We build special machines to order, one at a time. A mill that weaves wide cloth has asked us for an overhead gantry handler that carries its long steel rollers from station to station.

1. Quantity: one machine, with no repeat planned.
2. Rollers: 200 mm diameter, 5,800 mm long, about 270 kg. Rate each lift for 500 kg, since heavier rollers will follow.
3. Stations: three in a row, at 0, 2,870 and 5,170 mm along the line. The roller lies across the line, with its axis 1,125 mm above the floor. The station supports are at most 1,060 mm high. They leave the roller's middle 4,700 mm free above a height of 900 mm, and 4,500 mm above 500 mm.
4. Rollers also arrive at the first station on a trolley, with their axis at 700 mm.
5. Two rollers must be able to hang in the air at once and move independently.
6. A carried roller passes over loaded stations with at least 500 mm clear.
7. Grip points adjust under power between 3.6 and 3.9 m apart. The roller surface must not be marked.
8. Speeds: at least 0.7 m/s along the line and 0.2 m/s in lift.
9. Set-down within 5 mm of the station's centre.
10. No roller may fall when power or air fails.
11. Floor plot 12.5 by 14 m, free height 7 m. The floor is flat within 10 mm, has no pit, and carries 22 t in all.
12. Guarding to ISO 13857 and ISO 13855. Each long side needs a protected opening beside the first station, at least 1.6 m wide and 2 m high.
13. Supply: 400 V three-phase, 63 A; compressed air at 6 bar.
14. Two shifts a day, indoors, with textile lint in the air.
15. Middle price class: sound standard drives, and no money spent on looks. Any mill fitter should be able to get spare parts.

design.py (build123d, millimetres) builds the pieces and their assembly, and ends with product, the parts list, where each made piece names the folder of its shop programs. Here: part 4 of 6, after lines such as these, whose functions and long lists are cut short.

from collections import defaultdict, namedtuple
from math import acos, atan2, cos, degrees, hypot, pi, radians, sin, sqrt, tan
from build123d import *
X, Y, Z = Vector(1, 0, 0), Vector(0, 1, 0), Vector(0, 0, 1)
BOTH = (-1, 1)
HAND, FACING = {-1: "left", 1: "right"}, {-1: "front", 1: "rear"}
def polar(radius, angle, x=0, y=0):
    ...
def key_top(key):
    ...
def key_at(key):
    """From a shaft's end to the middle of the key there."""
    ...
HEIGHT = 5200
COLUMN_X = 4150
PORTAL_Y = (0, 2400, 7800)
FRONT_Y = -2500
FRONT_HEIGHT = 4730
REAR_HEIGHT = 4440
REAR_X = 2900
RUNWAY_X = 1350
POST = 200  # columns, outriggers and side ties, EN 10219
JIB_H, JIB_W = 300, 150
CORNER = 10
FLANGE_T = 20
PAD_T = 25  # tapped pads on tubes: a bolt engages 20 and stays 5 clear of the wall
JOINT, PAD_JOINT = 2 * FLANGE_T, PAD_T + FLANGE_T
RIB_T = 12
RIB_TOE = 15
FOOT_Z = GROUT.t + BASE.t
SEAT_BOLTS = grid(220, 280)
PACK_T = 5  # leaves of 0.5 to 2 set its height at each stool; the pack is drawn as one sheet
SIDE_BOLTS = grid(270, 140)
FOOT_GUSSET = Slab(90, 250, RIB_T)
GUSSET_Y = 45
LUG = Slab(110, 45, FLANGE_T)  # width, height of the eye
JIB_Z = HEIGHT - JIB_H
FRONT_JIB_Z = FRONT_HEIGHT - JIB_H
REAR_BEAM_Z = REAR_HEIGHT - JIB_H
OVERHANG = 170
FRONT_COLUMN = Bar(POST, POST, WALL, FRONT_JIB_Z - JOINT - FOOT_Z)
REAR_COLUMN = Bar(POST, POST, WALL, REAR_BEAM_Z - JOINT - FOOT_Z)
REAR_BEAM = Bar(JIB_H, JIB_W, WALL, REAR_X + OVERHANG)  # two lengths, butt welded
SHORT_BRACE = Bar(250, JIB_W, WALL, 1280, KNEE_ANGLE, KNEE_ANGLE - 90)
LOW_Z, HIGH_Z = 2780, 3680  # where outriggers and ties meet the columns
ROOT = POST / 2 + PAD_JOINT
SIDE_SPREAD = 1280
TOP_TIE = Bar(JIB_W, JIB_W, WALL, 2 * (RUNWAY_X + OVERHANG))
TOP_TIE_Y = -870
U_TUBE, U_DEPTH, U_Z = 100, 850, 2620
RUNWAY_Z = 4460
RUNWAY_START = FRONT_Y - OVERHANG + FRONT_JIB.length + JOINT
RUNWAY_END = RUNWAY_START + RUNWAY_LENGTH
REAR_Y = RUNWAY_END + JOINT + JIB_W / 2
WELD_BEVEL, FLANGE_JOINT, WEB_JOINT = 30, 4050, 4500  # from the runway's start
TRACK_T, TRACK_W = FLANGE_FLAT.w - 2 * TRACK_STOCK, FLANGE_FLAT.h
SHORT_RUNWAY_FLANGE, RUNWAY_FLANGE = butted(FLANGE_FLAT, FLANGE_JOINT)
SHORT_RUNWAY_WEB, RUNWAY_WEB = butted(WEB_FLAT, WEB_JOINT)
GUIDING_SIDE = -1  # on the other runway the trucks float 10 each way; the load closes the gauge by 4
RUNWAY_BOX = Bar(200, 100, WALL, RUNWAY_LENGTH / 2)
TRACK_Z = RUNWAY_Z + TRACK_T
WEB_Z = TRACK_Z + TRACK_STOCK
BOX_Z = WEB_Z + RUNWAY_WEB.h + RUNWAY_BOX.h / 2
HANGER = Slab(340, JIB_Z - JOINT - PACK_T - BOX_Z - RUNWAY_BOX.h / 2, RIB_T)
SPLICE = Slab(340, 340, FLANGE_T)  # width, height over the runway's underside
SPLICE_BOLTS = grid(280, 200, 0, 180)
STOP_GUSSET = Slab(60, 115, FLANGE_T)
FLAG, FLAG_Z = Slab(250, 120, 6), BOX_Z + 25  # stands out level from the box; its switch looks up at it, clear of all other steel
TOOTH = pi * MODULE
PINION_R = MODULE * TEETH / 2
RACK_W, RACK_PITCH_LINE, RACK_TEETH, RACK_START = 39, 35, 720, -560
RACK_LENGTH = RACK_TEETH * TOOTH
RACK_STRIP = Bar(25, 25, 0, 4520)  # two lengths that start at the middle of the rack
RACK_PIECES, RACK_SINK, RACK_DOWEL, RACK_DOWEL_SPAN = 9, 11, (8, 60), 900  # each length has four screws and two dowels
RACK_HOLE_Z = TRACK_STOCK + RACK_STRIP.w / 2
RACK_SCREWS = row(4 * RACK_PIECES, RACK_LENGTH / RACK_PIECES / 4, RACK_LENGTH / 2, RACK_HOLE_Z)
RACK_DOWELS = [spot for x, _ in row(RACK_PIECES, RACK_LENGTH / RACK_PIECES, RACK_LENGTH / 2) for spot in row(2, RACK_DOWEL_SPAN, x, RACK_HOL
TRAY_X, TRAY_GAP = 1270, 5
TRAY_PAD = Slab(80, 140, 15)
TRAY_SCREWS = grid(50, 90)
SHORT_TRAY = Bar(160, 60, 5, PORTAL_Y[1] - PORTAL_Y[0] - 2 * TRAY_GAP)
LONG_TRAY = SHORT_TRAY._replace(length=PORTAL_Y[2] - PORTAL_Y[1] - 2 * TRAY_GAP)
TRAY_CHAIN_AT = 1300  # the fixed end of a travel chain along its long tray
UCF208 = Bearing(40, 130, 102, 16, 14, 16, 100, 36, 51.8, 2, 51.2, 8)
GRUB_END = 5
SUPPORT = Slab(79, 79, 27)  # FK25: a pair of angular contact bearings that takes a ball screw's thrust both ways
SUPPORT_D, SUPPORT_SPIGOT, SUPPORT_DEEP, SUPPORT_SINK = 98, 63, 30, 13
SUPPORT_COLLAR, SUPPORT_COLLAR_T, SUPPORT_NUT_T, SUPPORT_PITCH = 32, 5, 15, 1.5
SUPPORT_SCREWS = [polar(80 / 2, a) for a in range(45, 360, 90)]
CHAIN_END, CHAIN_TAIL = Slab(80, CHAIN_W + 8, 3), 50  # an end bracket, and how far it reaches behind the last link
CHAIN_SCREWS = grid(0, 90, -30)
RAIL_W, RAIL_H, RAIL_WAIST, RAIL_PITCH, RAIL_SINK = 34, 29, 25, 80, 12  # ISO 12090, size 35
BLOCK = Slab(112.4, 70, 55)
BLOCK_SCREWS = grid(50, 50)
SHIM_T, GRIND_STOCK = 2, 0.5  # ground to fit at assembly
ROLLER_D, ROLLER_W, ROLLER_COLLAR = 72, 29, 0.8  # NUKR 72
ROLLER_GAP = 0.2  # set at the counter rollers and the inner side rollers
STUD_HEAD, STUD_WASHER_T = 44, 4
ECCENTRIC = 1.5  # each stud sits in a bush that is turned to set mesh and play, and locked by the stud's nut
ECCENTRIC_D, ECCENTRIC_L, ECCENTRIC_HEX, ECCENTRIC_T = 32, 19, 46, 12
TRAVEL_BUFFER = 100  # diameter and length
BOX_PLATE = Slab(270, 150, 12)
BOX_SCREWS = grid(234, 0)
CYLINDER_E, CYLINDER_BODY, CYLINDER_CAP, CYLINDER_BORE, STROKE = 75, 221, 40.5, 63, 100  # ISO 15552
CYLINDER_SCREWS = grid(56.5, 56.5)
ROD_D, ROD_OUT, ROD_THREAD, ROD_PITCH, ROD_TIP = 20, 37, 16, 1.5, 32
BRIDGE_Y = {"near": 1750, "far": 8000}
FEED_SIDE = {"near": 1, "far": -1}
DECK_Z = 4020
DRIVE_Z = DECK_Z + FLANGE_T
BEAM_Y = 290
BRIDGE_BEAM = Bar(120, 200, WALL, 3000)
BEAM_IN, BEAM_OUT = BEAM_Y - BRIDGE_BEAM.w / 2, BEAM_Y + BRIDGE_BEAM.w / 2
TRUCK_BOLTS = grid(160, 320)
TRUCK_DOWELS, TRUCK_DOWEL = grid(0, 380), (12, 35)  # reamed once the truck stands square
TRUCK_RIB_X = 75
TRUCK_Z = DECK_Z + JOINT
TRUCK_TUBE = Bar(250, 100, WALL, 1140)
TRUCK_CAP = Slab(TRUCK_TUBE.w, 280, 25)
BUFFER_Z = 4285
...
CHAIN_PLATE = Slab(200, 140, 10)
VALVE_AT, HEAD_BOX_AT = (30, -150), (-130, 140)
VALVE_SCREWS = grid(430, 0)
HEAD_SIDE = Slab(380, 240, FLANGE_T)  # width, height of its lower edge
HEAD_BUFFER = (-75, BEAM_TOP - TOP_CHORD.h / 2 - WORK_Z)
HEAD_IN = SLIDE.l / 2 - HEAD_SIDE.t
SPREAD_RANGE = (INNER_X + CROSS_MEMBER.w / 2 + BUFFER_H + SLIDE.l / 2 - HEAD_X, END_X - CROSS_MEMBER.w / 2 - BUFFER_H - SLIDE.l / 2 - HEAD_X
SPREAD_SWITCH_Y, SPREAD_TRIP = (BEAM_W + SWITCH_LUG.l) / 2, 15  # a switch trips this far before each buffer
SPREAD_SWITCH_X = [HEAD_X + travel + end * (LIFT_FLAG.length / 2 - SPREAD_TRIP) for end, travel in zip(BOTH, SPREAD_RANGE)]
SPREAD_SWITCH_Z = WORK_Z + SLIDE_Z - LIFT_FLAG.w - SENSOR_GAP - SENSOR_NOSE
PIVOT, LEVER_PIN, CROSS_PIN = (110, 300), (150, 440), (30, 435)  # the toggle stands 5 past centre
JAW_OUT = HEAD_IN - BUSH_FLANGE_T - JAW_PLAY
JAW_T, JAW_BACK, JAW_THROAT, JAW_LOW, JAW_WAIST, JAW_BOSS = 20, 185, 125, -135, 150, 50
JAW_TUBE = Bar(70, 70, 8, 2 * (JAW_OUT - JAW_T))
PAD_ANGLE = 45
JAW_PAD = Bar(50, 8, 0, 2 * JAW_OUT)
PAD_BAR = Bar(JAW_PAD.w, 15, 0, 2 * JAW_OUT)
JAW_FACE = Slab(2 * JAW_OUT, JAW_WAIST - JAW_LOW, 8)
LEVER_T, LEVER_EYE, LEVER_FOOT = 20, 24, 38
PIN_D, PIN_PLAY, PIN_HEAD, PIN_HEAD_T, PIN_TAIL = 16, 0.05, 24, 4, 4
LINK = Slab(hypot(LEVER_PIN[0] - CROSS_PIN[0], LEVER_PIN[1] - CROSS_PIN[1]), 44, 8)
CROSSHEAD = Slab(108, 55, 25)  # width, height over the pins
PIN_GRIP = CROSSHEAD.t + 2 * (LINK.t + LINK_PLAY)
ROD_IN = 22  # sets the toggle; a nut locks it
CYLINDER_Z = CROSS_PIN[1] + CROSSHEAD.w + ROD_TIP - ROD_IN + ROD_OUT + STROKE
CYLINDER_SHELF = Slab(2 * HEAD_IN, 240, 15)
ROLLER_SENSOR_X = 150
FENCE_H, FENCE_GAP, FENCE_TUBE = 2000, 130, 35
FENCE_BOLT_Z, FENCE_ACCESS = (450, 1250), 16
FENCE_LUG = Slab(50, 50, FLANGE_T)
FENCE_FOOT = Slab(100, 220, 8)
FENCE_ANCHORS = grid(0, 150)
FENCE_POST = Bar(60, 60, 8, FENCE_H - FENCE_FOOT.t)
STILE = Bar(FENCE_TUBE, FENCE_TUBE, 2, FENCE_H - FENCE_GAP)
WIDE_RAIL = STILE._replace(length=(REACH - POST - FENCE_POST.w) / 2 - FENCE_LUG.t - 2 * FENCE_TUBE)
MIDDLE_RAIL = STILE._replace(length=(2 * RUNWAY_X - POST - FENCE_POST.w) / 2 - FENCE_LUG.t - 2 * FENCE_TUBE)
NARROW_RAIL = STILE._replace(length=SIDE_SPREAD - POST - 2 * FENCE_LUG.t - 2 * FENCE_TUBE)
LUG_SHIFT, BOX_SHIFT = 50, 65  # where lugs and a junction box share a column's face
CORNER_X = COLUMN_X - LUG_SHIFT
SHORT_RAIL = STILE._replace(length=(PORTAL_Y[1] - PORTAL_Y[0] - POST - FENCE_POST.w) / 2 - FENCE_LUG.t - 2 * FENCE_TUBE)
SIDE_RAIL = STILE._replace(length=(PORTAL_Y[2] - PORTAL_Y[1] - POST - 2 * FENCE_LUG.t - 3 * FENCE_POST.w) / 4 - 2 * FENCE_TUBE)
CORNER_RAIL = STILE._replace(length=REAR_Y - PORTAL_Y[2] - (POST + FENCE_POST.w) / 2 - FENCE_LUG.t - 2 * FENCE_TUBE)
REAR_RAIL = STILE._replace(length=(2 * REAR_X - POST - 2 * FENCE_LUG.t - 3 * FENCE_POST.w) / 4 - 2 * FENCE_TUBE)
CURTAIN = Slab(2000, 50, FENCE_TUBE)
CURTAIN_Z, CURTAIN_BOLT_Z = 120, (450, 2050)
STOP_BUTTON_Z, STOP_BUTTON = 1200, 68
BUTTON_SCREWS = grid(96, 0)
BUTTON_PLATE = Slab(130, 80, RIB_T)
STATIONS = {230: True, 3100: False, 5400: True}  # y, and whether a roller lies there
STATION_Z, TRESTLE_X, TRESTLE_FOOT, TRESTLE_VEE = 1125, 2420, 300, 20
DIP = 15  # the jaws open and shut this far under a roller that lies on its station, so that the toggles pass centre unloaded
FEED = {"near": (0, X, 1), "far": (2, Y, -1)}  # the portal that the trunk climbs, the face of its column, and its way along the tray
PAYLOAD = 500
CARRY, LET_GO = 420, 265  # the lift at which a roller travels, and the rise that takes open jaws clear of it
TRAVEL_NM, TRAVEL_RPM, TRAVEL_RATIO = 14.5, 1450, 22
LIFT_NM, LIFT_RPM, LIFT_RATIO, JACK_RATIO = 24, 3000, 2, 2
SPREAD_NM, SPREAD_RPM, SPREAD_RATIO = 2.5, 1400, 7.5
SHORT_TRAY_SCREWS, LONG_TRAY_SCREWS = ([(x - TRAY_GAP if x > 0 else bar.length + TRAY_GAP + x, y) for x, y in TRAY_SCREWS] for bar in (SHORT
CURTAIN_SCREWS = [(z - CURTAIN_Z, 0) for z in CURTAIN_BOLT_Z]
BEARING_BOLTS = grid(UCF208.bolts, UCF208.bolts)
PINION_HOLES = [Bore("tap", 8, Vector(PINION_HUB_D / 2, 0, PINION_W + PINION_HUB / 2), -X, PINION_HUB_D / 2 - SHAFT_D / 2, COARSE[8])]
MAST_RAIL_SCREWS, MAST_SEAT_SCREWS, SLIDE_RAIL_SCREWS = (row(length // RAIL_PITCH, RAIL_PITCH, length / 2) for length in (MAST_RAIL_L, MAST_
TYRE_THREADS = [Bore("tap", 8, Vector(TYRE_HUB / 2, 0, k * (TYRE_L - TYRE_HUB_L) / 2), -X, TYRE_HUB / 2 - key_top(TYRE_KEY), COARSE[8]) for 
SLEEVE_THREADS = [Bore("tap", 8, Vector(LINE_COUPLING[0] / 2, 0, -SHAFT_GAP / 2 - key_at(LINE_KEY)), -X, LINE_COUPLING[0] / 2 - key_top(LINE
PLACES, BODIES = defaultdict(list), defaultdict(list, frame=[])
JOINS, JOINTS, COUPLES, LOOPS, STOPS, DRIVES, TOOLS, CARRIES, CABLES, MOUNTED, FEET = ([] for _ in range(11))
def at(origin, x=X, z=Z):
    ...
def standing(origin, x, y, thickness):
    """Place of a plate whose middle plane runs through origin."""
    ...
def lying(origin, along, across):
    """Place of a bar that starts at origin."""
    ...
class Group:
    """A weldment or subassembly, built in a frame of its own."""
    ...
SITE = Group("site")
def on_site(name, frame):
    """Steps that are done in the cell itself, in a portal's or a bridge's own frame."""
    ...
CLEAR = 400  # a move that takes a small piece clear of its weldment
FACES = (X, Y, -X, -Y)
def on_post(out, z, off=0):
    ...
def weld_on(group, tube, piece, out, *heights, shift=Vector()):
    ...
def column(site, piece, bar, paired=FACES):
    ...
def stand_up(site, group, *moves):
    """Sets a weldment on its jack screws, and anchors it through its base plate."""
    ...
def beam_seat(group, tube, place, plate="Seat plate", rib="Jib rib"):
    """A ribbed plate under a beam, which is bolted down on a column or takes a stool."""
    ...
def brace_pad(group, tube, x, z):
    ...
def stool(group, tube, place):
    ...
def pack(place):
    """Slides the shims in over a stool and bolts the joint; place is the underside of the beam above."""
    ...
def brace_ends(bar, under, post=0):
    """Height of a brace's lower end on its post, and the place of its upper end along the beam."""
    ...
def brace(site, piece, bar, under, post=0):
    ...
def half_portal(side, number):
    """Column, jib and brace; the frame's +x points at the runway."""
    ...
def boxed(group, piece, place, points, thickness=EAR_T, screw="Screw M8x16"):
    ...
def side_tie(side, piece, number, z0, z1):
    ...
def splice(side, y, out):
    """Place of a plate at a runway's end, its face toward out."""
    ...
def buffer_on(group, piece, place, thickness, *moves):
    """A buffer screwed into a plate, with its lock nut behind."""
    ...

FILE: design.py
def runway(side):
    group, x = Group(f"{HAND[side]} runway"), side * RUNWAY_X
    flange_z, web_z = TRACK_Z - TRACK_T / 2, WEB_Z + RUNWAY_WEB.h / 2
    flanges = [group.put("Short runway flange", lying((x, RUNWAY_START, flange_z), Y, Z))]
    flanges.append(group.put("Runway flange", lying((x, RUNWAY_END - RUNWAY_FLANGE.length, flange_z), Y, Z), Y * CLEAR, weld=flanges))
    webs = [group.put("Short runway web", lying((x, RUNWAY_START, web_z), Y, X), Z * CLEAR, weld=flanges)]
    webs.append(group.put("Runway web", lying((x, RUNWAY_END - RUNWAY_WEB.length, web_z), Y, X), Z * CLEAR, weld=webs + flanges[1:]))
    boxes = [group.put("Runway box", lying((x, RUNWAY_START, BOX_Z), Y, X), Z * CLEAR, weld=webs)]
    boxes.append(group.put("Runway box", lying((x, RUNWAY_END - RUNWAY_BOX.length, BOX_Z), Y, X), Z * CLEAR, weld=boxes + webs[1:]))
    middle = (x + (RACK_W + RACK_STRIP.h) / 2, RACK_START + RACK_LENGTH / 2, RUNWAY_Z - RACK_HOLE_Z)
    strips = {way: group.put("Rack strip", lying(middle, Y * way, -Z), -Z * CLEAR, weld=flanges[way > 0:]) for way in BOTH}
    for y, out, flange, web, box in zip((RUNWAY_START, RUNWAY_END), (-Y, Y), flanges, webs, boxes):
        plate = group.put("Runway end plate", splice(side, y, out), out * CLEAR, weld=[flange, web, box])
        group.put("Stop gusset", standing((x, y, RUNWAY_Z), -out, -Z, STOP_GUSSET.t), -Z * CLEAR, weld=[plate, flange])
        group.put("Switch flag", at(Vector(x + side * (RUNWAY_BOX.w + FLAG.w) / 2, y, FLAG_Z) - out * FLAG_AT, Y), X * side * CLEAR, weld=[box])
    for y in PORTAL_Y:
        stool(group, boxes[y > RUNWAY_START + RUNWAY_BOX.length], Pos(x, y, BOX_Z + RUNWAY_BOX.h / 2))
    place = at((x, RACK_START, RUNWAY_Z), Y, -Z)
    rack, flank = group.put("Rack", place, -Z * CLEAR), place * Location(Plane.XZ)
    group.screws("Screw M10x45", flank, RACK_SCREWS, RACK_W / 2 - RACK_SINK)
    for way, strip in strips.items():
        group.several("Rack dowel", [flank * Pos(along, z, RACK_W / 2 - RACK_DOWEL[1]) for along, z in RACK_DOWELS if (along - RACK_LENGTH / 2) * way > 0], -X * 100, press=[strip])
    buffers = [buffer_on(group, "Travel buffer", at((x, y, BUFFER_Z), X, inward), SPLICE.t) for y, inward in ((RUNWAY_START, Y), (RUNWAY_END, -Y))]
    SITE.fit(group, -Z * CLEAR)
    for y in PORTAL_Y:
        pack(Pos(x, y, JIB_Z))
    return {"flanges": flanges, "rack": rack, "buffers": buffers}


def front_frame():
    brace_z, brace_x = brace_ends(SHORT_BRACE, FRONT_JIB_Z)
    for side in BOTH:
        site = on_site(f"{HAND[side]} front", at((side * RUNWAY_X, FRONT_Y, 0), Y))
        group, tube = column(site, "Front column", FRONT_COLUMN)
        weld_on(group, tube, "Brace pad", X, brace_z)
        weld_on(group, tube, "Side pad", X, U_Z)
        for out in (Y, -Y):
            weld_on(group, tube, "Fence lug", out, *FENCE_BOLT_Z)
        stand_up(site, group, -X * CLEAR)
        group, start = site.sub("jib"), (-OVERHANG, 0, FRONT_HEIGHT - JIB_H / 2)
        tube = group.put("Front jib", lying(start, X, Z))
        group.put("Jib cap", at(start, Z, -X), -X * CLEAR, weld=[tube])
        plate = site.frame.inverse() * splice(side, RUNWAY_START - SPLICE.t, -Y)
        group.put("Splice plate", plate, X * CLEAR, weld=[tube])
        beam_seat(group, tube, Pos(0, 0, FRONT_JIB_Z))
        brace_pad(group, tube, brace_x, FRONT_JIB_Z)
        stool(group, tube, at((TOP_TIE_Y - FRONT_Y, 0, FRONT_HEIGHT), Y))
        site.fit(group, Z * 2 * CLEAR)
        site.screws("Bolt M16x40", Pos(0, 0, FRONT_JIB_Z), SEAT_BOLTS, 0)
        site.slot_bolts(plate, SPLICE_BOLTS, SPLICE.t)
        brace(site, "Short brace", SHORT_BRACE, FRONT_JIB_Z)

    group = Group("top tie", Pos(0, TOP_TIE_Y, FRONT_HEIGHT + HANGER.w + PACK_T + JOINT))
    tube = group.put("Top tie", lying((-TOP_TIE.length / 2, 0, TOP_TIE.w / 2), X, Z))
    for side in BOTH:
        group.put("Tie cap", at((side * TOP_TIE.length / 2, 0, TOP_TIE.w / 2), Z, X * side), X * side * CLEAR, weld=[tube])
        beam_seat(group, tube, Pos(side * RUNWAY_X, 0, 0), "Slotted seat", "Head gusset")
    SITE.fit(group, Z * CLEAR)
    for side in BOTH:
        pack(group.frame * Pos(side * RUNWAY_X, 0, 0))

    group = Group("U tie", Pos(0, FRONT_Y, 0))
    tube = group.put("U tie bar", lying((-RUNWAY_X, U_DEPTH, U_Z), X, Y))
    for side in BOTH:
        group.put("Fish plate", at((0, U_DEPTH + side * U_TUBE / 2, U_Z), X, Y * side), Y * side * CLEAR, weld=[tube])
    ends = [Pos(side * RUNWAY_X, 0, 0) * on_post(Y, U_Z, PAD_T) for side in BOTH]
    for side, place in zip(BOTH, ends):
        arm = group.put("U tie arm", lying((side * RUNWAY_X, ROOT, U_Z), Y, X * side), -Y * CLEAR, weld=[tube])
        group.put("Side flange", place, -Y * CLEAR, weld=[arm])
    SITE.fit(group, Y * CLEAR)
    for place in ends:
        SITE.screws("Bolt M16x40", group.frame * place, SIDE_BOLTS, FLANGE_T)


def rear_frame():
    brace_z, brace_x = brace_ends(SHORT_BRACE, REAR_BEAM_Z)
    sites = [on_site(f"{HAND[side]} rear", at((side * REAR_X, REAR_Y, 0), -X * side)) for side in BOTH]
    for site in sites:
        group, tube = column(site, "Rear column", REAR_COLUMN)
        weld_on(group, tube, "Brace pad", X, brace_z)
        for out in (X, -X):
            weld_on(group, tube, "Fence lug", out, *FENCE_BOLT_Z)
        stand_up(SITE, group, Y * CLEAR)
    group, tubes, z = Group("rear beam", Pos(0, REAR_Y, 0)), [], REAR_HEIGHT - JIB_H / 2
    for side in BOTH:
        tube = group.put("Rear beam", lying(Z * z, X * side, Z), *[X * CLEAR] * len(tubes), weld=tubes)
        tubes = [tube]
        group.put("Jib cap", at((side * REAR_BEAM.length, 0, z), Z, X * side), X * side * CLEAR, weld=[tube])
        beam_seat(group, tube, Pos(side * REAR_X, 0, REAR_BEAM_Z))
        group.put("Brace pad", Pos(side * (REAR_X - brace_x), 0, REAR_BEAM_Z - PAD_T), -Z * CLEAR, weld=[tube])
        plate = group.put("Splice plate", splice(side, -JIB_W / 2 - SPLICE.t, Y), -Y * CLEAR, weld=[tube])
        group.several("Foot gusset", [standing((side * RUNWAY_X + k * GUSSET_Y, -JIB_W / 2, REAR_HEIGHT), Y, Z, RIB_T) for k in BOTH], Z * CLEAR, weld=[tube, plate])
    SITE.fit(group, Y * CLEAR)
    for side, site in zip(BOTH, sites):
        site.screws("Bolt M16x40", Pos(0, 0, REAR_BEAM_Z), SEAT_BOLTS, 0)
        SITE.slot_bolts(splice(side, RUNWAY_END + SPLICE.t, Y), SPLICE_BOLTS, SPLICE.t)
        brace(site, "Short brace", SHORT_BRACE, REAR_BEAM_Z)


def chain_end(group, place, sheet=0):
    """The end bracket of an energy chain that leaves along +x of place; on a sheet its screws have nuts."""
    boxed(group, "Chain bracket", place, CHAIN_SCREWS, CHAIN_END.t)
    if sheet:
        group.screws("Nut M8", place * Rot(180, 0, 0), CHAIN_SCREWS, sheet, 20)


def long_tray(bridge):
    way = FEED[bridge][-1]
    return at((FEED_SIDE[bridge] * TRAY_X, (PORTAL_Y[1] + PORTAL_Y[2] - way * LONG_TRAY.length) / 2, HEIGHT + TRAY_PAD.t), Y * way)


def chain_trays():
    boxed(SITE, "Short chain tray", at((TRAY_X, PORTAL_Y[0] + TRAY_GAP, HEIGHT + TRAY_PAD.t), Y), SHORT_TRAY_SCREWS, SHORT_TRAY.wall)
    for bridge in BRIDGE_Y:
        boxed(SITE, "Long chain tray", long_tray(bridge), LONG_TRAY_SCREWS, LONG_TRAY.wall)
        chain_end(SITE, long_tray(bridge) * Pos(TRAY_CHAIN_AT, 0, LONG_TRAY.wall), LONG_TRAY.wall)


def fence_post(site, name, piece, place, reset=False):
    group, face = site.sub(name, shift=place), at((0, FENCE_POST.w / 2, STOP_BUTTON_Z), Z, Y)
    MOUNTED.append(group.put("Fence foot", Location()))
    post = group.put(piece, lying(Z * FENCE_FOOT.t, Z, -Y), Z * CLEAR, weld=MOUNTED[-1:])
    if reset:
        group.put("Button plate", face, Y * CLEAR, weld=[post])
    site.fit(group, Y * CLEAR)
    MOUNTED.extend(site.screws("Fence anchor rod", place, FENCE_ANCHORS, 0))
    site.screws("Nut M10", place, FENCE_ANCHORS, FENCE_FOOT.t)
    if reset:
        boxed(site, "Reset switch", place * face * Pos(0, 0, BUTTON_PLATE.t), BUTTON_SCREWS)


def fence_bay(name, middle, along, size, rail, panels, reset=False):
    """A row of panels with posts between them; the mesh lies to the left of along."""
    width = rail.length + 2 * FENCE_TUBE
    pitch, holes = width + FENCE_POST.w, [(z, 0) for z in FENCE_BOLT_Z]
    site = on_site(name, at(Vector(middle) - along * (panels * pitch - FENCE_POST.w) / 2, along))
    for k in range(panels):
        group = site.sub(f"panel {k + 1}", shift=Pos(k * pitch, 0, FENCE_GAP))
        stiles = [group.put("Fence stile", lying(X * FENCE_TUBE / 2, Z, -Y))]
        rails = group.several(f"{size} fence rail", [lying((FENCE_TUBE, 0, z), X, Y) for z in (FENCE_TUBE / 2, STILE.length - FENCE_TUBE / 2)], X * CLEAR, weld=stiles)
        stiles.append(group.put("Fence stile", lying(X * (width - FENCE_TUBE / 2), Z, Y), X * CLEAR, weld=rails))
        group.put(f"{size} fence mesh", at((width / 2, FENCE_TUBE / 2, STILE.length / 2), X, Y), Y * CLEAR, weld=stiles + rails)
        if k:
            fence_post(site, f"post {k}", "Fence post", Pos(k * pitch - FENCE_POST.w / 2, 0, 0), reset)
        site.fit(group, Z * (FOOT_Z + FOOT_GUSSET.w - FENCE_GAP), -Y * CLEAR)
    for k in range(panels):
        for edge, inward in ((0, X), (width, -X)):
            site.screws("Screw M8x16", at(X * (k * pitch + edge), Z, inward), holes, STILE.wall)


def curtain_y(side):
    """The two bars of a light curtain, on the front leg and on the first column."""
    return FRONT_Y, PORTAL_Y[0] - LUG_SHIFT * (side > 0)


def guards():
    """The fence runs all round the cell; its only two openings, at the front of each side, have light curtains."""
    fence_bay("middle fence", (0, FRONT_Y), X, "Middle", MIDDLE_RAIL, 2)
    fence_bay("rear fence", (0, REAR_Y), X, "Rear", REAR_RAIL, 4)
    lap = (POST - FENCE_POST.w) / 2 + FENCE_LUG.t
    for side in BOTH:
        name, along = f"{HAND[side]} fence", -Y * side
        fence_bay(f"{name} front", (side * (COLUMN_X + RUNWAY_X) / 2, FRONT_Y), X, "Wide", WIDE_RAIL, 2)
        fence_bay(f"{name} short side", (side * COLUMN_X, (PORTAL_Y[0] + PORTAL_Y[1]) / 2), along, "Short", SHORT_RAIL, 2, reset=True)
        for number in (1, 2):
            fence_bay(f"{name} wing {number}", (side * (COLUMN_X + SIDE_SPREAD / 2), PORTAL_Y[number]), X * (2 * number - 3), "Narrow", NARROW_RAIL, 1)
        fence_bay(f"{name} long side", (side * (COLUMN_X + SIDE_SPREAD), (PORTAL_Y[1] + PORTAL_Y[2]) / 2), along, "Side", SIDE_RAIL, 4)
        fence_post(SITE, f"{name} corner post", "Corner post", at((side * CORNER_X, REAR_Y, 0), -Y if side > 0 else X))
        fence_bay(f"{name} corner", (side * CORNER_X, (PORTAL_Y[2] + REAR_Y + lap) / 2), along, "Corner", CORNER_RAIL, 1)
        fence_bay(f"{name} return", (side * (REAR_X + CORNER_X + lap) / 2, REAR_Y), -X, "Short", SHORT_RAIL, 1)
        for end, y in zip(BOTH, curtain_y(side)):
            seat = Pos(side * COLUMN_X, y, 0) * on_post(X * side, CURTAIN_Z, FENCE_LUG.t)
            SITE.put("Light curtain", seat if end == side else seat * at(Z * CURTAIN.t, X, -Z), X * side * 100)  # the two windows face each other
            SITE.screws("Screw M8x50", seat, CURTAIN_SCREWS, CURTAIN.t, CURTAIN.t + 20)


# ---------------------------------------------------------------- bridges
def bearing(group, place, body, *moves):
    group.unit({"Shaft bearing housing": None, "Shaft bearing ring": body}, place, *moves)
    group.screws("Bolt M14x30", place, BEARING_BOLTS, UCF208.flange)


def lock_bearing(group, place, body):
    group.put("Set screw M8x6", place * at(((SHAFT_D - SHAFT_PLAY) / 2 + 6, 0, UCF208.top - GRUB_END), Z, X), Plane(place).x_dir * 20, body=body)


def lay_key(group, piece, key, shaft, z, body):
    group.put(piece, shaft * at((key.shaft / 2 - key.deep, 0, z), Z, X), Plane(shaft).x_dir * 40, body=body)


def lock_key(group, length, key, hub, thread, body):
    """A set screw in a hub, down on its key."""
    group.put(f"Set screw M8x{length}", hub * at((key_top(key) + length, 0, thread.at.Z), Z, X), Plane(hub).x_dir * 40, body=body)


def track_roller(group, bridge, face, toward, flange, *moves):
    """A stud roller in its eccentric bush on a plate's face, and its nut behind the plate; flange is what turns it, if it touches."""
    name = f"roller {len(PLACES['Eccentric bush']) + 1}"
    axis = Vector(face) + Y * ECCENTRIC
    seat = axis + toward * ECCENTRIC_T
    roller = Group(name, group.frame, f"{bridge} bridge")
    _, ring = roller.unit({"Track roller stud": None, "Track roller ring": name}, at(seat, Y, toward))
    roller.put("Eccentric bush", at(face, Y, toward), -toward * 60)
    group.fit(roller, *moves)
    for piece, behind in (("Washer M24", CHEEK.t), ("Roller nut", CHEEK.t + STUD_WASHER_T)):
        group.put(piece, at(axis - toward * behind, Y, -toward), -toward * 40, body=roller.body)
    group.joint(name, "hinge", roller.body, name, seat + toward * ROLLER_W / 2, toward)
    if flange:
        COUPLES.append({"follows": name, "drive": f"{bridge} travel", "friction": True, "between": [flange, ring]})


def key_side(group):
    """Where the keys of a bridge's travel shafts point when a tooth stands in a gap of the rack."""
    phase = (group.point(0, -CHEEK_Y, 0)[1] - RACK_START) % TOOTH / PINION_R
    return Z * cos(phase) - Y * sin(phase)


def end_truck(parent, bridge, side, flange, tyre):
    outer = OUTER_END[bridge]
    group, out, turning = parent.sub(f"{HAND[side]} truck", shift=Pos(side * RUNWAY_X, 0, 0)), X * side, f"{bridge} cross shaft"
    base = group.put("Truck base", Pos(0, 0, DRIVE_Z))
    tube = group.put("Truck tube", lying((0, -TRUCK_TUBE.length / 2, TRUCK_Z + TRUCK_TUBE.h / 2), Y, X), Z * CLEAR, weld=[base])
    caps = [group.put("Truck cap", standing((0, end * (TRUCK_TUBE.length + TRUCK_CAP.t) / 2, TRUCK_Z), X * end, Z, TRUCK_CAP.t), Y * end * CLEAR, weld=[tube]) for end in BOTH]
    guides, shelf = (out, -out) if side == GUIDING_SIDE else (), Z * (TRUCK_Z + MIDDLE_RIB.w)
    bearers = defaultdict(list)

    def gap(way):
        return (way - out) * ROLLER_GAP / 2

    for piece, rib, way, y in (("Outer drive cheek", "Outer", out, -CHEEK_Y), ("Outer cheek", "Outer", out, CHEEK_Y), *(("Middle cheek", "Middle", way, 0) for way in guides),
                               ("Inner drive cheek", "Inner", -out, -CHEEK_Y), ("Inner cheek", "Inner", -out, CHEEK_Y)):
        foot = Vector(0, y, TRUCK_Z) + way * CHEEK_OUT
        cheek = group.put(piece, standing(foot - way * CHEEK.t / 2, Y, Z, CHEEK.t), way * CLEAR, weld=[tube])
        ribs = group.several(f"{rib} cheek rib", [standing(foot + Y * k * (CHEEK.l - RIB_T) / 2, way, Z, RIB_T) for k in BOTH], way * CLEAR, weld=[cheek])
        if rib != "Inner":
            slope = (way * (CHEEK_RIB.l - RIB_TOE) + Z * CHEEK_KNEE).normalized()
            group.put("Cheek skirt", at(foot + way * RIB_TOE + slope * SKIRT.l / 2, slope, slope.cross(Y * way.X)), way * CLEAR, weld=ribs)
        if rib == "Outer":
            finger = group.put("Switch finger", standing(foot - way * CHEEK.t / 2 + Z * CHEEK.w, Y, Z, FINGER.t), Z * CLEAR, weld=[cheek])
            if y * outer > 0:
                group.put("Switch lug", Pos(side * SWITCH_X, y, SWITCH_Z), out * CLEAR, weld=[finger])
        bearers[way.X] += ribs if rib == "Middle" else [cheek, ribs[y < 0]]
    for way in guides:
        group.put("Guide shelf", at(shelf + gap(way), way), Z * CLEAR, weld=bearers[way.X])
    caps[outer < 0] = buffer_on(group, "Travel buffer", at((0, outer * (TRAVEL_BUFFER - BUFFER_Y), BUFFER_Z), X, -Y * outer), TRUCK_CAP.t, Z * CLEAR)
    group.put("Range finder", at((-outer * RANGE_FINDER[0], -outer * TRUCK_TUBE.length / 2, TRUCK_Z + RANGE_FINDER[1]), X, Y * outer), Y * outer * 35, Z * CLEAR)

    axis = Vector(0, -CHEEK_Y, SHAFT_Z)
    place = at(axis - out * (PINION_AT + PINION_W / 2), key_side(parent), out)
    pinion = group.put("Pinion", place * Pos(0, 0, PINION_AT), Z * 600, body=turning)
    keyed = group.sub("shaft", turning)
    keyed.put("Pinion shaft", place, press=[pinion])
    lay_key(keyed, "Pinion key", KEY, place, KEY_AT, turning)
    group.fit(keyed, out * 600)
    lock_key(group, 16, KEY, place * Pos(0, 0, PINION_AT), PINION_HOLES[0], turning)
    group.put("Pinion sleeve", place * Pos(0, 0, PINION_AT - SLEEVE_L), -out * CLEAR, body=turning)
    for way in (out, -out):
        bearing(group, at(axis + way * CHEEK_OUT, Z, way), turning, way * CLEAR)
        lock_bearing(group, at(axis + way * CHEEK_OUT, Z, way), turning)
    lay_key(group, "Tyre key", TYRE_KEY, place, key_at(TYRE_KEY), turning)
    for end in BOTH:
        track_roller(group, bridge, out * CHEEK_IN + Vector(0, end * CHEEK_Y, COUNTER_Z), -out, None, -out * 45, Z * CLEAR)
        for way, turned_by in zip(guides, (flange, None)):
            track_roller(group, bridge, shelf + way * SIDE_ROLLER_X + gap(way) + Vector(0, end * SIDE_ROLLER_Y, GUIDE_SHELF.t), Z, turned_by, Z * CLEAR)
    parent.fit(group, out * 2 * CLEAR)
    parent.bolts(at((side * RUNWAY_X, 0, DECK_Z), X, -Z), TRUCK_BOLTS, 0)
    parent.several("Truck dowel", [Pos(side * RUNWAY_X + x, y, DECK_Z) for x, y in TRUCK_DOWELS], -Z * 60, press=[base])
    lock_key(parent, 16, TYRE_KEY, tyre, TYRE_THREADS[1], turning)
    return {"pinion": pinion, "ends": caps}


def bridge_weldment(group, feed, ties):
    z = DECK_Z - BRIDGE_BEAM.h / 2
    first = group.put("Bridge end plate", at((-BRIDGE_BEAM.length / 2, 0, z), Y, -X))
    front, rear = beams = group.several("Bridge beam", [lying((-BRIDGE_BEAM.length / 2, k * BEAM_Y, z), X, Y) for k in BOTH], X * CLEAR, weld=[first])
    group.put("Bridge end plate", at((BRIDGE_BEAM.length / 2, 0, z), Y, X), X * CLEAR, weld=beams)
    plates = []
    for side in BOTH:
        back = side * (GUIDE_X - FLANGE_T)
        plates.append(group.put("Guide plate", standing((side * (GUIDE_X - FLANGE_T / 2), 0, GUIDE_LOW), Y, Z, FLANGE_T), Z * 2 * CLEAR, weld=beams))
        ribs = group.several("Guide rib", [standing((back, k * GUIDE_RIB_Y, GUIDE_LOW), -X * side, Z, RIB_T) for k in BOTH], -X * side * CLEAR, weld=plates[-1:])
        for height, up in ((GUIDE_LOW, -Z), (GUIDE_HIGH, Z)):
            group.put("Stop shelf", at((side * STOP_X, 0, height), X, up), up * CLEAR, weld=ribs + plates[-1:])
    for up in ties:
        height = (GUIDE_LOW + GUIDE_HIGH + up.Z * (GUIDE_RIB.w - GUIDE_TIE.h)) / 2
        group.put("Guide tie", lying((-GUIDE_TIE.length / 2, BEAM_IN - GUIDE_TIE.w / 2, height), X, Y), up * CLEAR, weld=plates)
    shelf = group.put("Motor shelf", Pos(0, SHELF_Y, DECK_Z), -Y * CLEAR, weld=[front])
    group.several("Shelf gusset", [standing((k * (SHELF.l / 2 - FLANGE_T), -BEAM_OUT, DECK_Z), -Y, -Z, RIB_T) for k in BOTH], -Y * CLEAR, weld=[front, shelf])
    group.put("Drive plate", Pos(LIFT_DRIVE_X, 0, DECK_Z), Z * 200, weld=beams)
    group.put("Bridge box plate", Pos(BRIDGE_BOX_X, BRIDGE_BOX_Y, DECK_Z), Y * CLEAR, weld=[rear])
    for side, beam in zip(BOTH, beams):
        group.put("Jack plate", Pos(side * JACK_X, 0, DECK_Z), Z * 200, weld=beams)
        seat = group.put("Truck seat", Pos(side * RUNWAY_X, 0, DECK_Z), Z * 2 * CLEAR, weld=beams)
        for end, tube in zip(BOTH, beams):
            group.several("Truck seat rib", [standing((side * RUNWAY_X + k * TRUCK_RIB_X, end * BEAM_OUT, DECK_Z), Y * end, -Z, RIB_T) for k in BOTH], Y * end * CLEAR, weld=[tube, seat])
        foot = Vector(side * EYE_POST_X, side * BEAM_Y, DECK_Z)
        post = group.put("Eye post", lying(foot, Z, X), Z * 2 * CLEAR, weld=[beam])
        lid = group.put("Post lid", Pos(foot + Z * EYE_POST.length), Z * CLEAR, weld=[post])
        group.put("Bridge lug", standing(foot + Z * (EYE_POST.length + POST_LID.t), X, Z, LUG.t), Z * CLEAR, weld=[lid])
        x = side * (BRACKET_X + BRACKET_W / 2)
        sides = group.several("Bracket side", [standing((x + k * (BRACKET_W - BRACKET_SIDE.t) / 2, -BEAM_OUT, BRACKET_Z), -Y, Z, BRACKET_SIDE.t) for k in BOTH], -Y * CLEAR, weld=[front])
        group.put("Bracket top", Pos(x, -BEAM_OUT - BRACKET_SIDE.l / 2, BRACKET_Z + BRACKET_SIDE.w), Z * CLEAR, weld=sides)
        group.put("Bracket front", at((x, -BEAM_OUT - BRACKET_SIDE.l, BRACKET_Z + CHEEK_KNEE + BRACKET_FRONT.w / 2), X, Y), -Y * CLEAR, weld=sides)
    arm = group.put("Tow arm", lying((feed * TOW_X, BEAM_Y, DECK_Z), Z, X), Z * 2 * CLEAR, weld=[rear])
    group.put("Tow cap", Pos(feed * TOW_X, BEAM_Y, DECK_Z + TOW_ARM.length), Z * CLEAR, weld=[arm])
    x, low = BRIDGE_TROUGH_AT
    pad = group.put("Trough pad", at((-feed * (x + BRIDGE_TROUGH.h / 2), -BEAM_IN, z), Z, Y), -Z * CLEAR, weld=[front])
    trough = at((-feed * x, LIFT_CHAIN_Y, low), Z, -X * feed)
    group.put("Bridge trough", trough, Z * 2 * CLEAR, weld=[pad])
    chain_end(group, trough * Pos(BRIDGE_CHAIN_AT, 0, BRIDGE_TROUGH.wall), BRIDGE_TROUGH.wall)


def travel_drive(group, bridge):
    turning, fast, axis = f"{bridge} cross shaft", f"{bridge} travel rotor", Vector(0, -CHEEK_Y, SHAFT_Z)
    foot, tyres = Pos(0, -CHEEK_Y, DRIVE_Z), {}
    _, output, inlet = group.unit({"Travel gearbox": None, "Travel gearbox output": turning, "Travel gearbox input": fast}, foot, -Y * CLEAR)
    group.bolts(foot, GEARBOX_BOLTS, GEARBOX_FOOT.t)
    for side in BOTH:
        out = X * side
        seat = at(axis + out * BRACKET_X, Z, -out)
        coupling = group.put("Shaft coupling", at(axis + out * (GEARBOX_OUT + SHAFT_GAP / 2), Z, out), out * 100, -Y * CLEAR, body=turning, clamp=[output])
        bearing(group, seat, turning, -Y * CLEAR)
        shaft, tyres[side] = (at(axis + out * x, key_side(group), out) for x in (GEARBOX_OUT + SHAFT_GAP, TYRE_X))
        group.put("Cross shaft", shaft, out * RUNWAY_X, body=turning, clamp=[coupling])
        lock_bearing(group, seat, turning)
        lay_key(group, "Tyre key", TYRE_KEY, shaft, CROSS_SHAFT_L - key_at(TYRE_KEY), turning)
        group.put("Tyre coupling", tyres[side], out * CLEAR, body=turning)
        lock_key(group, 16, TYRE_KEY, tyres[side], TYRE_THREADS[0], turning)
    motor = group.unit({"Travel motor": None, "Travel motor rotor": fast}, foot * Pos(0, 0, GEARBOX_H), Z * CLEAR)
    group.screws("Screw M12x30", foot, MOTOR_SCREWS, GEARBOX_H + MOTOR_FLANGE_T)
    group.joint(turning, "hinge", group.body, turning, axis, X)
    group.joint(fast, "hinge", group.body, fast, foot.position + Z * GEARBOX_H, Z)
    COUPLES.append({"follows": fast, "drive": turning, "ratio": TRAVEL_RATIO, "between": [inlet, output], "unit": True})
    rated = round(0.95 * TRAVEL_NM * TRAVEL_RATIO / PINION_R * 1000)
    DRIVES.append({"joint": f"{bridge} travel", "by": motor, "rated": rated, "peak": 2 * rated, "speed": round(TRAVEL_RPM / TRAVEL_RATIO * pi * PINION_R / 30), "brake": True})
    return tyres

def lift_drive(parent, bridge):
    group, turning, fast = parent.sub("lift drive"), f"{bridge} line shaft", f"{bridge} lift rotor"
    axis, feet = Z * (JACK_Z + JACK_AXIS), [Pos(LIFT_DRIVE_X, 0, JACK_Z)]
    _, output, inlet = group.unit({"Lift gearbox": None, "Lift gearbox output": turning, "Lift gearbox input": fast}, feet[0])
    # The jacks face each other, so the one shaft turns their inputs opposite ways: the left one has a left-hand screw, and both lift together
    for side, piece, length, jack in ((-1, "Short line shaft", SHORT_LINE_L, ("Left screw jack", "Left jack input", "Left jack spindle")),
                                      (1, "Long line shaft", LONG_LINE_L, ("Screw jack", "Jack input", "Jack spindle"))):
        out = X * side
        start = axis + X * LIFT_DRIVE_X + out * JACK_OUT
        inner = group.put("Line coupling", at(start + out * SHAFT_GAP / 2, Z, out), out * 100, body=turning, clamp=[output])
        keyed, place = group.sub(piece.lower(), turning), at(start + out * SHAFT_GAP, Z, out)
        shaft = keyed.put(piece, place, clamp=[inner])
        for z in (key_at(LINE_KEY), length - key_at(LINE_KEY)):
            lay_key(keyed, "Line key", LINE_KEY, place, z, turning)
        group.fit(keyed, out * 100)
        outer = group.put("Line coupling", at(axis + out * (JACK_X - JACK_OUT - SHAFT_GAP / 2), Z, out), out * 100, body=turning, clamp=[shaft])
        feet.append(at((side * JACK_X, 0, JACK_Z), -out))
        _, jack_input, spindle = group.step([group.copy(jack[0], feet[-1]), group.copy(jack[1], feet[-1], turning),
                                             group.copy(jack[2], Pos(side * JACK_X, 0, ARM_TOP), f"{bridge} beam")], out * CLEAR)
        JOINS.append([outer, jack_input, "clamp"])
        COUPLES.append({"follows": turning, "drive": f"{bridge} lift", "ratio": 360 * JACK_RATIO / SPINDLE_LEAD, "between": [jack_input, spindle], "unit": True})
    parent.several("Drive shim", [foot * Pos(0, 0, -SHIM_T) for foot in feet], Z * 2 * CLEAR)
    parent.fit(group, Z * SPINDLE_L)
    for foot in feet:
        parent.screws("Screw M12x35", foot, JACK_BOLTS, JACK_FOOT.t)
    motor = parent.unit({"Lift motor": None, "Lift motor rotor": fast}, feet[0] * Pos(0, 0, LIFT_BOX_H), Z * CLEAR)
    parent.screws("Screw M10x30", feet[0], SERVO_SCREWS, LIFT_BOX_H + MOTOR_FLANGE_T)
    parent.joint(turning, "hinge", parent.body, turning, axis + X * LIFT_DRIVE_X, X)
    parent.joint(fast, "hinge", parent.body, fast, feet[0].position + Z * LIFT_BOX_H, Z)
    COUPLES.append({"follows": fast, "drive": turning, "ratio": LIFT_RATIO, "between": [inlet, output], "unit": True})
    lift_a_turn = SPINDLE_LEAD / JACK_RATIO / LIFT_RATIO
    rated = round(0.8 * LIFT_NM * 2 * pi / lift_a_turn * 1000)
    DRIVES.append({"joint": f"{bridge} lift", "by": motor, "rated": rated, "peak": 2 * rated, "speed": LIFT_RPM / 60 * lift_a_turn, "brake": True})


def mast(site, bridge, side):
    group, out = site.sub(f"{HAND[side]} mast", f"{bridge} beam"), X * side
    foot = out * MAST_X + Z * MAST_Z
    plate = group.put("Mast foot", Pos(foot - Z * MAST_FOOT.t))
    tube = group.put("Mast", lying(foot, Z, X), Z * CLEAR, weld=[plate])
    group.put("Mast head", Pos(foot + Z * MAST.length), Z * CLEAR, weld=[tube])
    for way in FACES:
        group.put("Arm gusset" if way == -out else "Mast gusset", standing(foot + way * MAST.w / 2, way, Z, RIB_T), way * CLEAR, weld=[tube, plate])
    arm = group.put("Mast arm", lying(out * MAST_IN + Z * ARM_Z, -out, Y), -out * CLEAR, weld=[tube])
    group.put("Arm cap", at(out * (MAST_IN - MAST_ARM.length) + Z * ARM_Z, Y, -out), -out * CLEAR, weld=[arm])
    pad = group.put("Arm pad", at(out * ARM_PAD_X + Z * (ARM_TOP - ARM_PAD.t), out), Z * CLEAR, weld=[arm])
    for z in (MAST_RAIL_Z, MAST_RAIL_Z + MAST_SEAT.length):
        group.put("Mast seat", at(out * (MAST_IN - MAST_SEAT.h / 2) + Z * z, Z, -out), -out * CLEAR, weld=[tube])
    for end, z, travel in zip(BOTH, reversed(BLOCK_Z), LIFT_RANGE):
        start = (side * LIFT_FLAG_X, (MAST.h + LIFT_FLAG.w) / 2, z - travel + end * (LIFT_TRIP - LIFT_FLAG.h / 2))
        group.put("Lift flag", lying(start, out, Y), Y * CLEAR, weld=[tube])
    if side != FEED_SIDE[bridge]:
        trough = at((side * MAST_TROUGH_AT[0], LIFT_CHAIN_Y, MAST_TROUGH_AT[1]), Z, -out)
        group.put("Mast trough", trough, -Y * CLEAR, weld=[tube])
        chain_end(group, trough * Pos(MAST_CHAIN_AT, 0, MAST_TROUGH.wall), MAST_TROUGH.wall)
    seat = at(out * RAIL_X + Z * MAST_RAIL_Z, Z, -out)
    boxed(group, "Mast rail", seat, MAST_RAIL_SCREWS, RAIL_H - RAIL_SINK, "Screw M8x30")
    site.fit(group, -Z * (MAST_TOP - GUIDE_LOW + 100))
    top = at(out * MAST_X + Z * MAST_TOP, -out)
    stop = site.put("Mast stop", top * Pos(-MAST.w / 2, 0, MAST_STOP.h / 2), Z * CLEAR)
    site.screws("Screw M12x55", top, MAST_SCREWS, MAST_STOP.h)
    site.screws("Screw M12x35", Pos(side * JACK_X, 0, ARM_TOP), SPINDLE_SCREWS, SPINDLE_FLANGE_T)
    return stop, pad


# ---------------------------------------------------------------- grippers
def beam_weldment(group):
    top_z, low_z = BEAM_TOP - TOP_CHORD.h / 2, BEAM_LOW + BOTTOM_CHORD.h / 2

    def across(places, z):
        return [lying((side * x, -CROSS_MEMBER.length / 2, z), Y, X) for x in places for side in BOTH]

    lows = [group.put("Bottom chord", lying((-BEAM_END, -CHORD_Y, low_z), X, Y))]
    ties = group.several("Cross member", across((FORK_X, INNER_X, END_X), BEAM_LOW + CROSS_MEMBER.h / 2), Y * CLEAR, weld=lows)
    lows.append(group.put("Bottom chord", lying((-BEAM_END, CHORD_Y, low_z), X, Y), Y * CLEAR, weld=ties))
    group.put("Box shelf", Pos(BEAM_BOX[0], 0, BEAM_LOW + BOTTOM_CHORD.h), Z * CLEAR, weld=lows)
    posts = [group.several("Upright", [lying((x, k * CHORD_Y, BEAM_LOW + BOTTOM_CHORD.h), Z, -X * k) for x in (0, *(side * x for x in UPRIGHT_X for side in BOTH))], Z * CLEAR, weld=[low])
             for k, low in zip(BOTH, lows)]
    tops = [group.put("Top chord", lying((-BEAM_END, k * CHORD_Y, top_z), X, Y), Z * CLEAR, weld=names) for k, names in zip(BOTH, posts)]
    members = group.several("Cross member", across((INNER_X, END_X, MAST_X), top_z), Z * CLEAR, weld=tops)
    group.put("Motor plate", Pos(0, 0, BEAM_TOP), Z * CLEAR, weld=tops)
    group.several("Spread switch lug", [at((x, SPREAD_SWITCH_Y, SPREAD_SWITCH_Z), Y) for x in SPREAD_SWITCH_X], Y * CLEAR, weld=tops[1:])
    forks = []
    for n, side in enumerate(BOTH):
        out = X * side
        group.put("Mast pad", Pos(side * MAST_X, 0, BEAM_TOP), Z * CLEAR, weld=tops)
        group.put("Loop tray pad", Pos(side * END_X, 0, BEAM_TOP), Z * CLEAR, weld=[members[2 + n]])
        group.put("Bearing plate", standing((side * (BEAM_END - BEARING_PLATE.t / 2), 0, SCREW_Z), Y, Z, BEARING_PLATE.t), out * CLEAR, weld=[names[n - 2] for names in posts])
        for k, top, low in zip(BOTH, tops, lows):
            group.put("Chord cap", standing((side * (BEAM_END + CHORD_CAP.t / 2), k * CHORD_Y, (BEAM_LOW + BEAM_TOP) / 2), Y, Z, CHORD_CAP.t), out * CLEAR, weld=[top, low])
            group.put("Slide seat", at((side * SLIDE_RAIL_X, k * CHORD_Y, BEAM_TOP + SLIDE_SEAT.h / 2), out), Z * CLEAR, weld=[top])
        forks.append(group.put("Centring fork", standing((side * FORK_X, 0, BEAM_LOW), Y, Z, FORK.t), -Z * 2 * CLEAR, weld=lows + [ties[n]]))
    group.several("Fork bar", [lying((-FORK_BAR.length / 2, k * CHORD_Y, BEAM_LOW - FORK.w + CORNER + FORK_BAR.h / 2), X, -Y) for k in BOTH], -Z * CLEAR, weld=forks)
    return {side: (members[n], members[2 + n]) for n, side in enumerate(BOTH)}


def jaw(head, name, side, rod_body):
    body, link_body, out = f"{name} {FACING[side]} jaw", f"{name} {FACING[side]} link", Y * side

    def spot(point, x=0):
        return X * x + out * point[0] + Z * point[1]

    group = head.sub(f"{FACING[side]} jaw", body)
    tube = group.put("Jaw tube", lying(spot(PIVOT, -JAW_TUBE.length / 2), X, Y))
    group.put("Jaw lever", standing((0, 0, 0), out, Z, LEVER_T), Z * CLEAR, weld=[tube])
    hooks = [group.put("Jaw hook", standing(X * k * (JAW_OUT - JAW_T / 2), out, Z, JAW_T), X * k * CLEAR, weld=[tube]) for k in BOTH]
    outward = spot(polar(1, -PAD_ANGLE))
    bar = group.put("Pad bar", at(outward * (WORK_D / 2 + JAW_PAD.h + PAD_BAR.h / 2) - X * JAW_OUT, X, outward), -outward * 100, weld=hooks)
    group.put("Jaw face", standing(spot((JAW_BACK + JAW_FACE.t / 2, JAW_LOW)), X, Z, JAW_FACE.t), out * CLEAR, weld=hooks)
    pad = group.put("Jaw pad", at(outward * (WORK_D + JAW_PAD.h) / 2 - X * JAW_OUT, X, outward), -outward * 100, glue=[bar])
    head.fit(group, -Z * CLEAR)
    for k in BOTH:
        head.put("Pivot screw", at(spot(PIVOT, k * JAW_OUT), Z, X * k), X * k * 100, body=body)
    along = (spot(LEVER_PIN) - spot(CROSS_PIN)).normalized()
    for k in BOTH:
        head.put("Toggle link", standing(spot(CROSS_PIN, k * (PIN_GRIP - LINK.t) / 2), along, X.cross(along), LINK.t), out * CLEAR, body=link_body)
    for pin in (CROSS_PIN, LEVER_PIN):
        head.put("Toggle pin", at(spot(pin, -PIN_GRIP / 2), Z, X), -X * 60, out * CLEAR, body=link_body)
        head.put("Circlip", at(spot(pin, PIN_GRIP / 2 + PIN_PLAY), Z, X), X * 20, out * CLEAR, body=link_body)
    head.joint(body, "hinge", head.body, body, spot(PIVOT), X * side)
    head.joint(link_body, "hinge", rod_body, link_body, spot(CROSS_PIN), X * side)
    LOOPS.append({"between": [link_body, body], "at": head.point(spot(LEVER_PIN)), "axis": [1, 0, 0]})
    return pad


def gripper_head(parent, bridge, side, members):
    name, out = f"{bridge} {HAND[side]}", X * side
    group, rod_body = parent.sub(f"{HAND[side]} head", f"{name} head", Pos(side * HEAD_X, 0, WORK_Z)), f"{name} rod"
    spread = f"{bridge} spread" if side > 0 else f"{bridge} left spread"
    group.joint(spread, "slide", parent.body, group.body, Z * SLIDE_Z, out, range=list(SPREAD_RANGE))
    group.joint(f"{name} grip", "slide", group.body, rod_body, Z * CYLINDER_Z, Z, range=[0, STROKE])
    deck = SLIDE_Z + SLIDE.t
    plate = group.put("Slide plate", standing(Z * (deck - SLIDE.t / 2), out, Y, SLIDE.t))
    hangers = [group.put(piece, standing(out * k * (HEAD_IN + HEAD_SIDE.t / 2), Y, Z, HEAD_SIDE.t), out * k * CLEAR, weld=[plate]) for k, piece in zip(BOTH, ("Inner hanger", "Outer hanger"))]
    shelf = group.put("Cylinder shelf", at(Z * (CYLINDER_Z - CYLINDER_SHELF.t), out), Y * CLEAR, weld=hangers)
    group.put("Guide frame", standing((0, 0, 0), Y, Z, FLANGE_T), -Z * CLEAR, weld=[shelf])
    if side > 0:
        group.put("Spread flag", lying((-LIFT_FLAG.length / 2, SPREAD_SWITCH_Y, SLIDE_Z - LIFT_FLAG.w / 2), X, Z), Y * CLEAR, weld=[plate])
    group.several("Slide rib", [standing((0, k * (SLIDE.w - SLIDE_RIB.t) / 2, deck + SLIDE_RIB.w / 2), X, Z, SLIDE_RIB.t) for k in BOTH], Z * CLEAR, weld=[plate])
    post = group.put("Chain post", lying(out * CHAIN_POST_X + Z * deck, Z, X), Z * CLEAR, weld=[plate])
    tow = at(out * (CHAIN_POST_X - CHAIN_POST.w) + Z * (deck + CHAIN_POST.length), out)
    group.put("Chain plate", tow, Z * CLEAR, weld=[post])
    chain_end(group, tow * Pos(0, 0, CHAIN_PLATE.t))
    for k, hanger in zip(BOTH, hangers):
        group.several("Pivot bush", [at(out * k * HEAD_IN + Vector(0, j * PIVOT[0], PIVOT[1]), Z, out * k) for j in BOTH], -out * k * 60, press=[hanger])
    face = at(Z * CYLINDER_Z, -Y, -Z)
    cylinder = group.step([group.copy("Air cylinder", face), group.copy("Cylinder rod", face * Pos(0, 0, STROKE), rod_body)], Z * 2 * CLEAR)
    group.screws("Screw M8x25", face, CYLINDER_SCREWS, CYLINDER_SHELF.t)
    group.put("Roller sensor", Pos(side * ROLLER_SENSOR_X, 0, CYLINDER_Z), Z * 40, -Y * CLEAR)
    group.put("Rod nut", Pos(0, 0, CROSS_PIN[1] + CROSSHEAD.w), -Z * (ROD_TIP + 2), -out * 100, -Z * CLEAR, body=rod_body)
    group.put("Crosshead", standing(Z * CROSS_PIN[1], Y, Z, CROSSHEAD.t), -Z * (ROD_IN + 2), -out * 100, -Z * CLEAR, body=rod_body)  # the rod is turned into it
    pads = [jaw(group, name, k, rod_body) for k in BOTH]
    for k, travel, member in zip(BOTH, SPREAD_RANGE, members):
        buffer = buffer_on(group, "Buffer", at(out * k * SLIDE.l / 2 + Vector(0, *HEAD_BUFFER), Z, out * k), HEAD_SIDE.t, -Y * CLEAR)
        STOPS.append({"joint": spread, "at": travel, "between": [buffer, member]})
    seat = at(-out * SLIDE.l / 2 + Vector(0, SCREW_Y, SCREW_Z - WORK_Z), Y, out)
    nut = group.put(f"{HAND[side].title()} ball nut", seat, -out * CLEAR)
    group.screws("Screw M8x30", seat * Rot(180, 0, 0), NUT_SCREWS, NUT_FLANGE_T)

    home = Pos(side * HEAD_X, 0, WORK_Z + deck)
    for x, y in sorted(SLIDE_BLOCKS):
        parent.put("Guide block", Pos(side * (HEAD_X + x), y, BEAM_TOP + SEAT_T), out * SLIDE_SEAT.length, body=group.body)
        parent.put("Block shim", Pos(side * (HEAD_X + x), y, BEAM_TOP + SEAT_T + BLOCK.t), Z * CLEAR, body=group.body)
    parent.fit(group, Z * 3 * CLEAR)
    top = Group(name, parent.frame, group.body)
    top.steps = parent.steps
    top.screws("Screw M8x25", home, [(x + u, y + v) for x, y in SLIDE_BLOCKS for u, v in BLOCK_SCREWS], 0)
    boxed(top, "Valve terminal", home * Pos(side * VALVE_AT[0], VALVE_AT[1]), VALVE_SCREWS)
    boxed(top, "Head junction box", home * Pos(side * HEAD_BOX_AT[0], HEAD_BOX_AT[1]), BOX_SCREWS)
    STOPS.extend({"joint": f"{name} grip", "at": travel, "between": cylinder} for travel in (0, STROKE))
    DRIVES.append({"joint": f"{name} grip", "by": cylinder, "rated": 1680, "peak": 1870, "speed": STROKE})
    return nut, pads


def gripper(site, bridge):
    group, turning = site.sub("gripper"), f"{bridge} ball screws"
    members = beam_weldment(group)
    axis = Vector(0, SCREW_Y, SCREW_Z)
    shelf = Pos(*BEAM_BOX, BEAM_LOW + BOTTOM_CHORD.h + BOX_SHELF.t)
    boxed(group, "Beam junction box", shelf, BOX_SCREWS)
    group.several("Limit switch", [at((x, SPREAD_SWITCH_Y, SPREAD_SWITCH_Z), X, -Z) for x in SPREAD_SWITCH_X], -Z * 40)
    seat = Pos(0, 0, BEAM_TOP + MOTOR_PLATE.t)
    motor = group.unit({"Spread gear motor": None, "Spread output": turning}, seat, Z * CLEAR)
    group.screws("Screw M12x30", seat, SPREAD_BOLTS, MOTOR_FLANGE_T)
    group.joint(turning, "hinge", group.body, turning, axis, X)
    pads = []
    for side in (1, -1):
        out = X * side
        for k in BOTH:
            boxed(group, "Slide rail", at((side * SLIDE_RAIL_X, k * CHORD_Y, BEAM_TOP + SEAT_T), out), SLIDE_RAIL_SCREWS, RAIL_H - RAIL_SINK, "Screw M8x30")
        nut, head_pads = gripper_head(group, bridge, side, members[side])
        pads += head_pads
        sleeve, end = (at(axis + out * x, Y, out) for x in (SPREAD_OUT + SHAFT_GAP / 2, BEAM_END))
        group.put("Sleeve coupling", sleeve, out * 100, body=turning)
        lock_key(group, 6, LINE_KEY, sleeve, SLEEVE_THREADS[0], turning)
        screw = group.put(f"{HAND[side].title()} ball screw", at(axis + out * (SPREAD_OUT + SHAFT_GAP), Y, out), out * SCREW_L, body=turning)
        group.unit({"Screw bearing housing": None, "Screw bearing ring": turning}, end, out * 100)
        group.screws("Screw M8x25", end, SUPPORT_SCREWS, SUPPORT.t - SUPPORT_SINK)
        group.put("Bearing nut", end * Pos(0, 0, SUPPORT.t + SUPPORT_COLLAR_T), out * 40, body=turning)
        tray = at((side * END_X, 0, BEAM_TOP + TRAY_PAD.t), out)
        boxed(group, "Loop tray", tray, TRAY_SCREWS, LOOP_TRAY.t)
        chain_end(group, tray * Pos(LOOP_CHAIN_AT, 0, LOOP_TRAY.t), LOOP_TRAY.t)
        COUPLES.append({"follows": turning, "drive": f"{bridge} spread", "ratio": -360 / SCREW_LEAD, "between": [screw, nut], "unit": True} if side > 0 else
                       {"follows": f"{bridge} left spread", "drive": turning, "ratio": -SCREW_LEAD / 360, "between": [nut, screw], "unit": True})
    rated = round(0.7 * SPREAD_NM * SPREAD_RATIO * 2 * pi / SCREW_LEAD * 1000)
    DRIVES.append({"joint": f"{bridge} spread", "by": motor, "rated": rated, "peak": round(1.5 * rated), "speed": round(SPREAD_RPM / SPREAD_RATIO * SCREW_LEAD / 60), "brake": True})
    site.fit(group, -Z * 2 * CLEAR)
    for side in BOTH:
        for end in BOTH:
            site.several("Bolt M16x40", [Pos(side * MAST_X + x, y, MAST_Z) for x, y in MAST_BOLTS if y * end > 0], Z * 60, Y * end * CLEAR)
    TOOLS.append({"on": f"Centring fork-{len(PLACES['Centring fork'])}", "at": site.point(0, 0, WORK_Z), "payload_kg": PAYLOAD})
    CARRIES.append({"on": pads, "newtons": round(9.81 * PAYLOAD)})


def bridge_on(runways, bridge):
    y, feed = BRIDGE_Y[bridge], FEED_SIDE[bridge]
    site = on_site(bridge, Pos(0, y, 0))
    site.body = f"{bridge} bridge"
    group = site.sub("bridge")
    site.joint(f"{bridge} travel", "slide", "frame", group.body, (-RUNWAY_X, 0, TRACK_Z), Y, range=list(TRAVEL_RANGE[bridge]))
    site.joint(f"{bridge} lift", "slide", group.body, f"{bridge} beam", (RAIL_X, 0, DECK_Z), Z, range=list(LIFT_RANGE))
    bridge_weldment(group, feed, GUIDE_TIES[bridge])
    for side in BOTH:
        for z in BLOCK_Z:
            place = at((side * RAIL_X, 0, z), Z, -X * side)
            group.put("Block shim", place * Pos(0, 0, BLOCK.t), X * side * CLEAR)
            group.put("Guide block", place, X * side * CLEAR)
            group.several("Screw M8x30", [place * Pos(*spot, BLOCK.t + SHIM_T + FLANGE_T) for spot in BLOCK_SCREWS], -X * side * 200, -Y * 2 * CLEAR)
            group.put("Limit switch", at((side * (GUIDE_X - FLANGE_T), LIFT_SWITCH_Y, z), Z, -X * side), -X * side * 200, -Y * 2 * CLEAR)
        lift_buffers = [buffer_on(group, "Buffer", at(Vector(side * STOP_X, 0, z) + up * STOP_SHELF.t, X, up), STOP_SHELF.t, -X * side * 200, -Y * 2 * CLEAR)
                        for z, up in ((GUIDE_HIGH, Z), (GUIDE_LOW, -Z))]
    flanges = {side: runways[side]["flanges"][y > RUNWAY_START + FLANGE_JOINT] for side in BOTH}
    lift_drive(group, bridge)
    tyres = travel_drive(group, bridge)
    trucks = {side: end_truck(group, bridge, side, flanges[side], tyres[side]) for side in BOTH}
    COUPLES.append({"follows": f"{bridge} cross shaft", "drive": f"{bridge} travel", "ratio": degrees(1 / PINION_R), "between": [trucks[-1]["pinion"], runways[-1]["rack"]]})
    boxed(group, "Bridge junction box", Pos(BRIDGE_BOX_X, BRIDGE_BOX_Y, DECK_Z + BOX_PLATE.t), BOX_SCREWS)
    site.fit(group, -Z * (TOW_ARM.length + 100))
    boxed(site, "Tow plate", at((feed * TOW_X, BEAM_Y, TOW_Z), X * feed), TOW_SCREWS, TOW_PLATE.t)
    chain_end(site, at((feed * TRAY_X, BEAM_Y + feed * TOW_CHAIN_Y, TOW_Z + TOW_PLATE.t), Y * feed))
    for side in BOTH:
        for end in BOTH:
            for k in BOTH:
                track_roller(site, bridge, (side * RUNWAY_X + k * CHEEK_IN, end * CHEEK_Y, LOAD_Z), -X * k, flanges[side], -X * k * 20, Z * 2, -X * k * 25, Y * end * 250, X * k * CLEAR)
        site.put("Limit switch", at((side * (RUNWAY_X + SWITCH_X), OUTER_END[bridge] * CHEEK_Y, SWITCH_Z), Y, -Z), -Z * 40, X * side * CLEAR)

    site.body = f"{bridge} beam"
    for side in BOTH:
        lift_stops = mast(site, bridge, side)
    STOPS.extend({"joint": f"{bridge} lift", "at": travel, "between": list(pair)} for travel, pair in zip(LIFT_RANGE, zip(lift_stops, lift_buffers)))
    gripper(site, bridge)
    return trucks[-1]["ends"]


def lay_out():
    for side in BOTH:
        for number in range(len(PORTAL_Y)):
            half_portal(side, number)
        side_tie(side, "Level tie", 0, LOW_Z, LOW_Z)
        side_tie(side, "Sloping tie", 1, HIGH_Z, LOW_Z)
    runways = {side: runway(side) for side in BOTH}
    front_frame()
    rear_frame()
    for foot in FEET:  # once the runways lie level and to gauge
        MOUNTED.extend(foot.step([foot.copy("Grout bed", Location())], in_place="poured"))
    near, far = (bridge_on(runways, bridge) for bridge in BRIDGE_Y)
    ends = runways[-1]["buffers"]
    for bridge, pairs in (("near", ((near[0], ends[0]), (near[1], far[0]))), ("far", ((far[0], near[1]), (far[1], ends[1])))):
        STOPS.extend({"joint": f"{bridge} travel", "at": travel, "between": list(pair)} for travel, pair in zip(TRAVEL_RANGE[bridge], pairs))
    chain_trays()
    for y, loaded in STATIONS.items():
        trestles = SITE.several("Trestle", [Pos(side * TRESTLE_X, y, 0) for side in BOTH], Z * CLEAR)
        MOUNTED.extend(trestles)  # they only stand on the floor
        if loaded:
            SITE.put("Work roller", Pos(0, y, STATION_Z), Z * CLEAR, rests=trestles)
    SITE.put("Work roller", Pos(0, BRIDGE_Y["near"], WORK_Z), X * 2 * WORK_L, body="carried roller")
    SITE.joint("set down", "slide", "near beam", "carried roller", (0, BRIDGE_Y["near"], WORK_Z), -Z, range=[-DIP, LET_GO], loose=True,
               after={f"near {hand} grip": STROKE for hand in HAND.values()})
    guards()


# ================================================================ cables, hoses and energy chains
# A line is (diameter, finish, place across its bundle, place over it)
POWER, FEEDBACK = "#d9641e rubber", "#2f7a55 rubber"
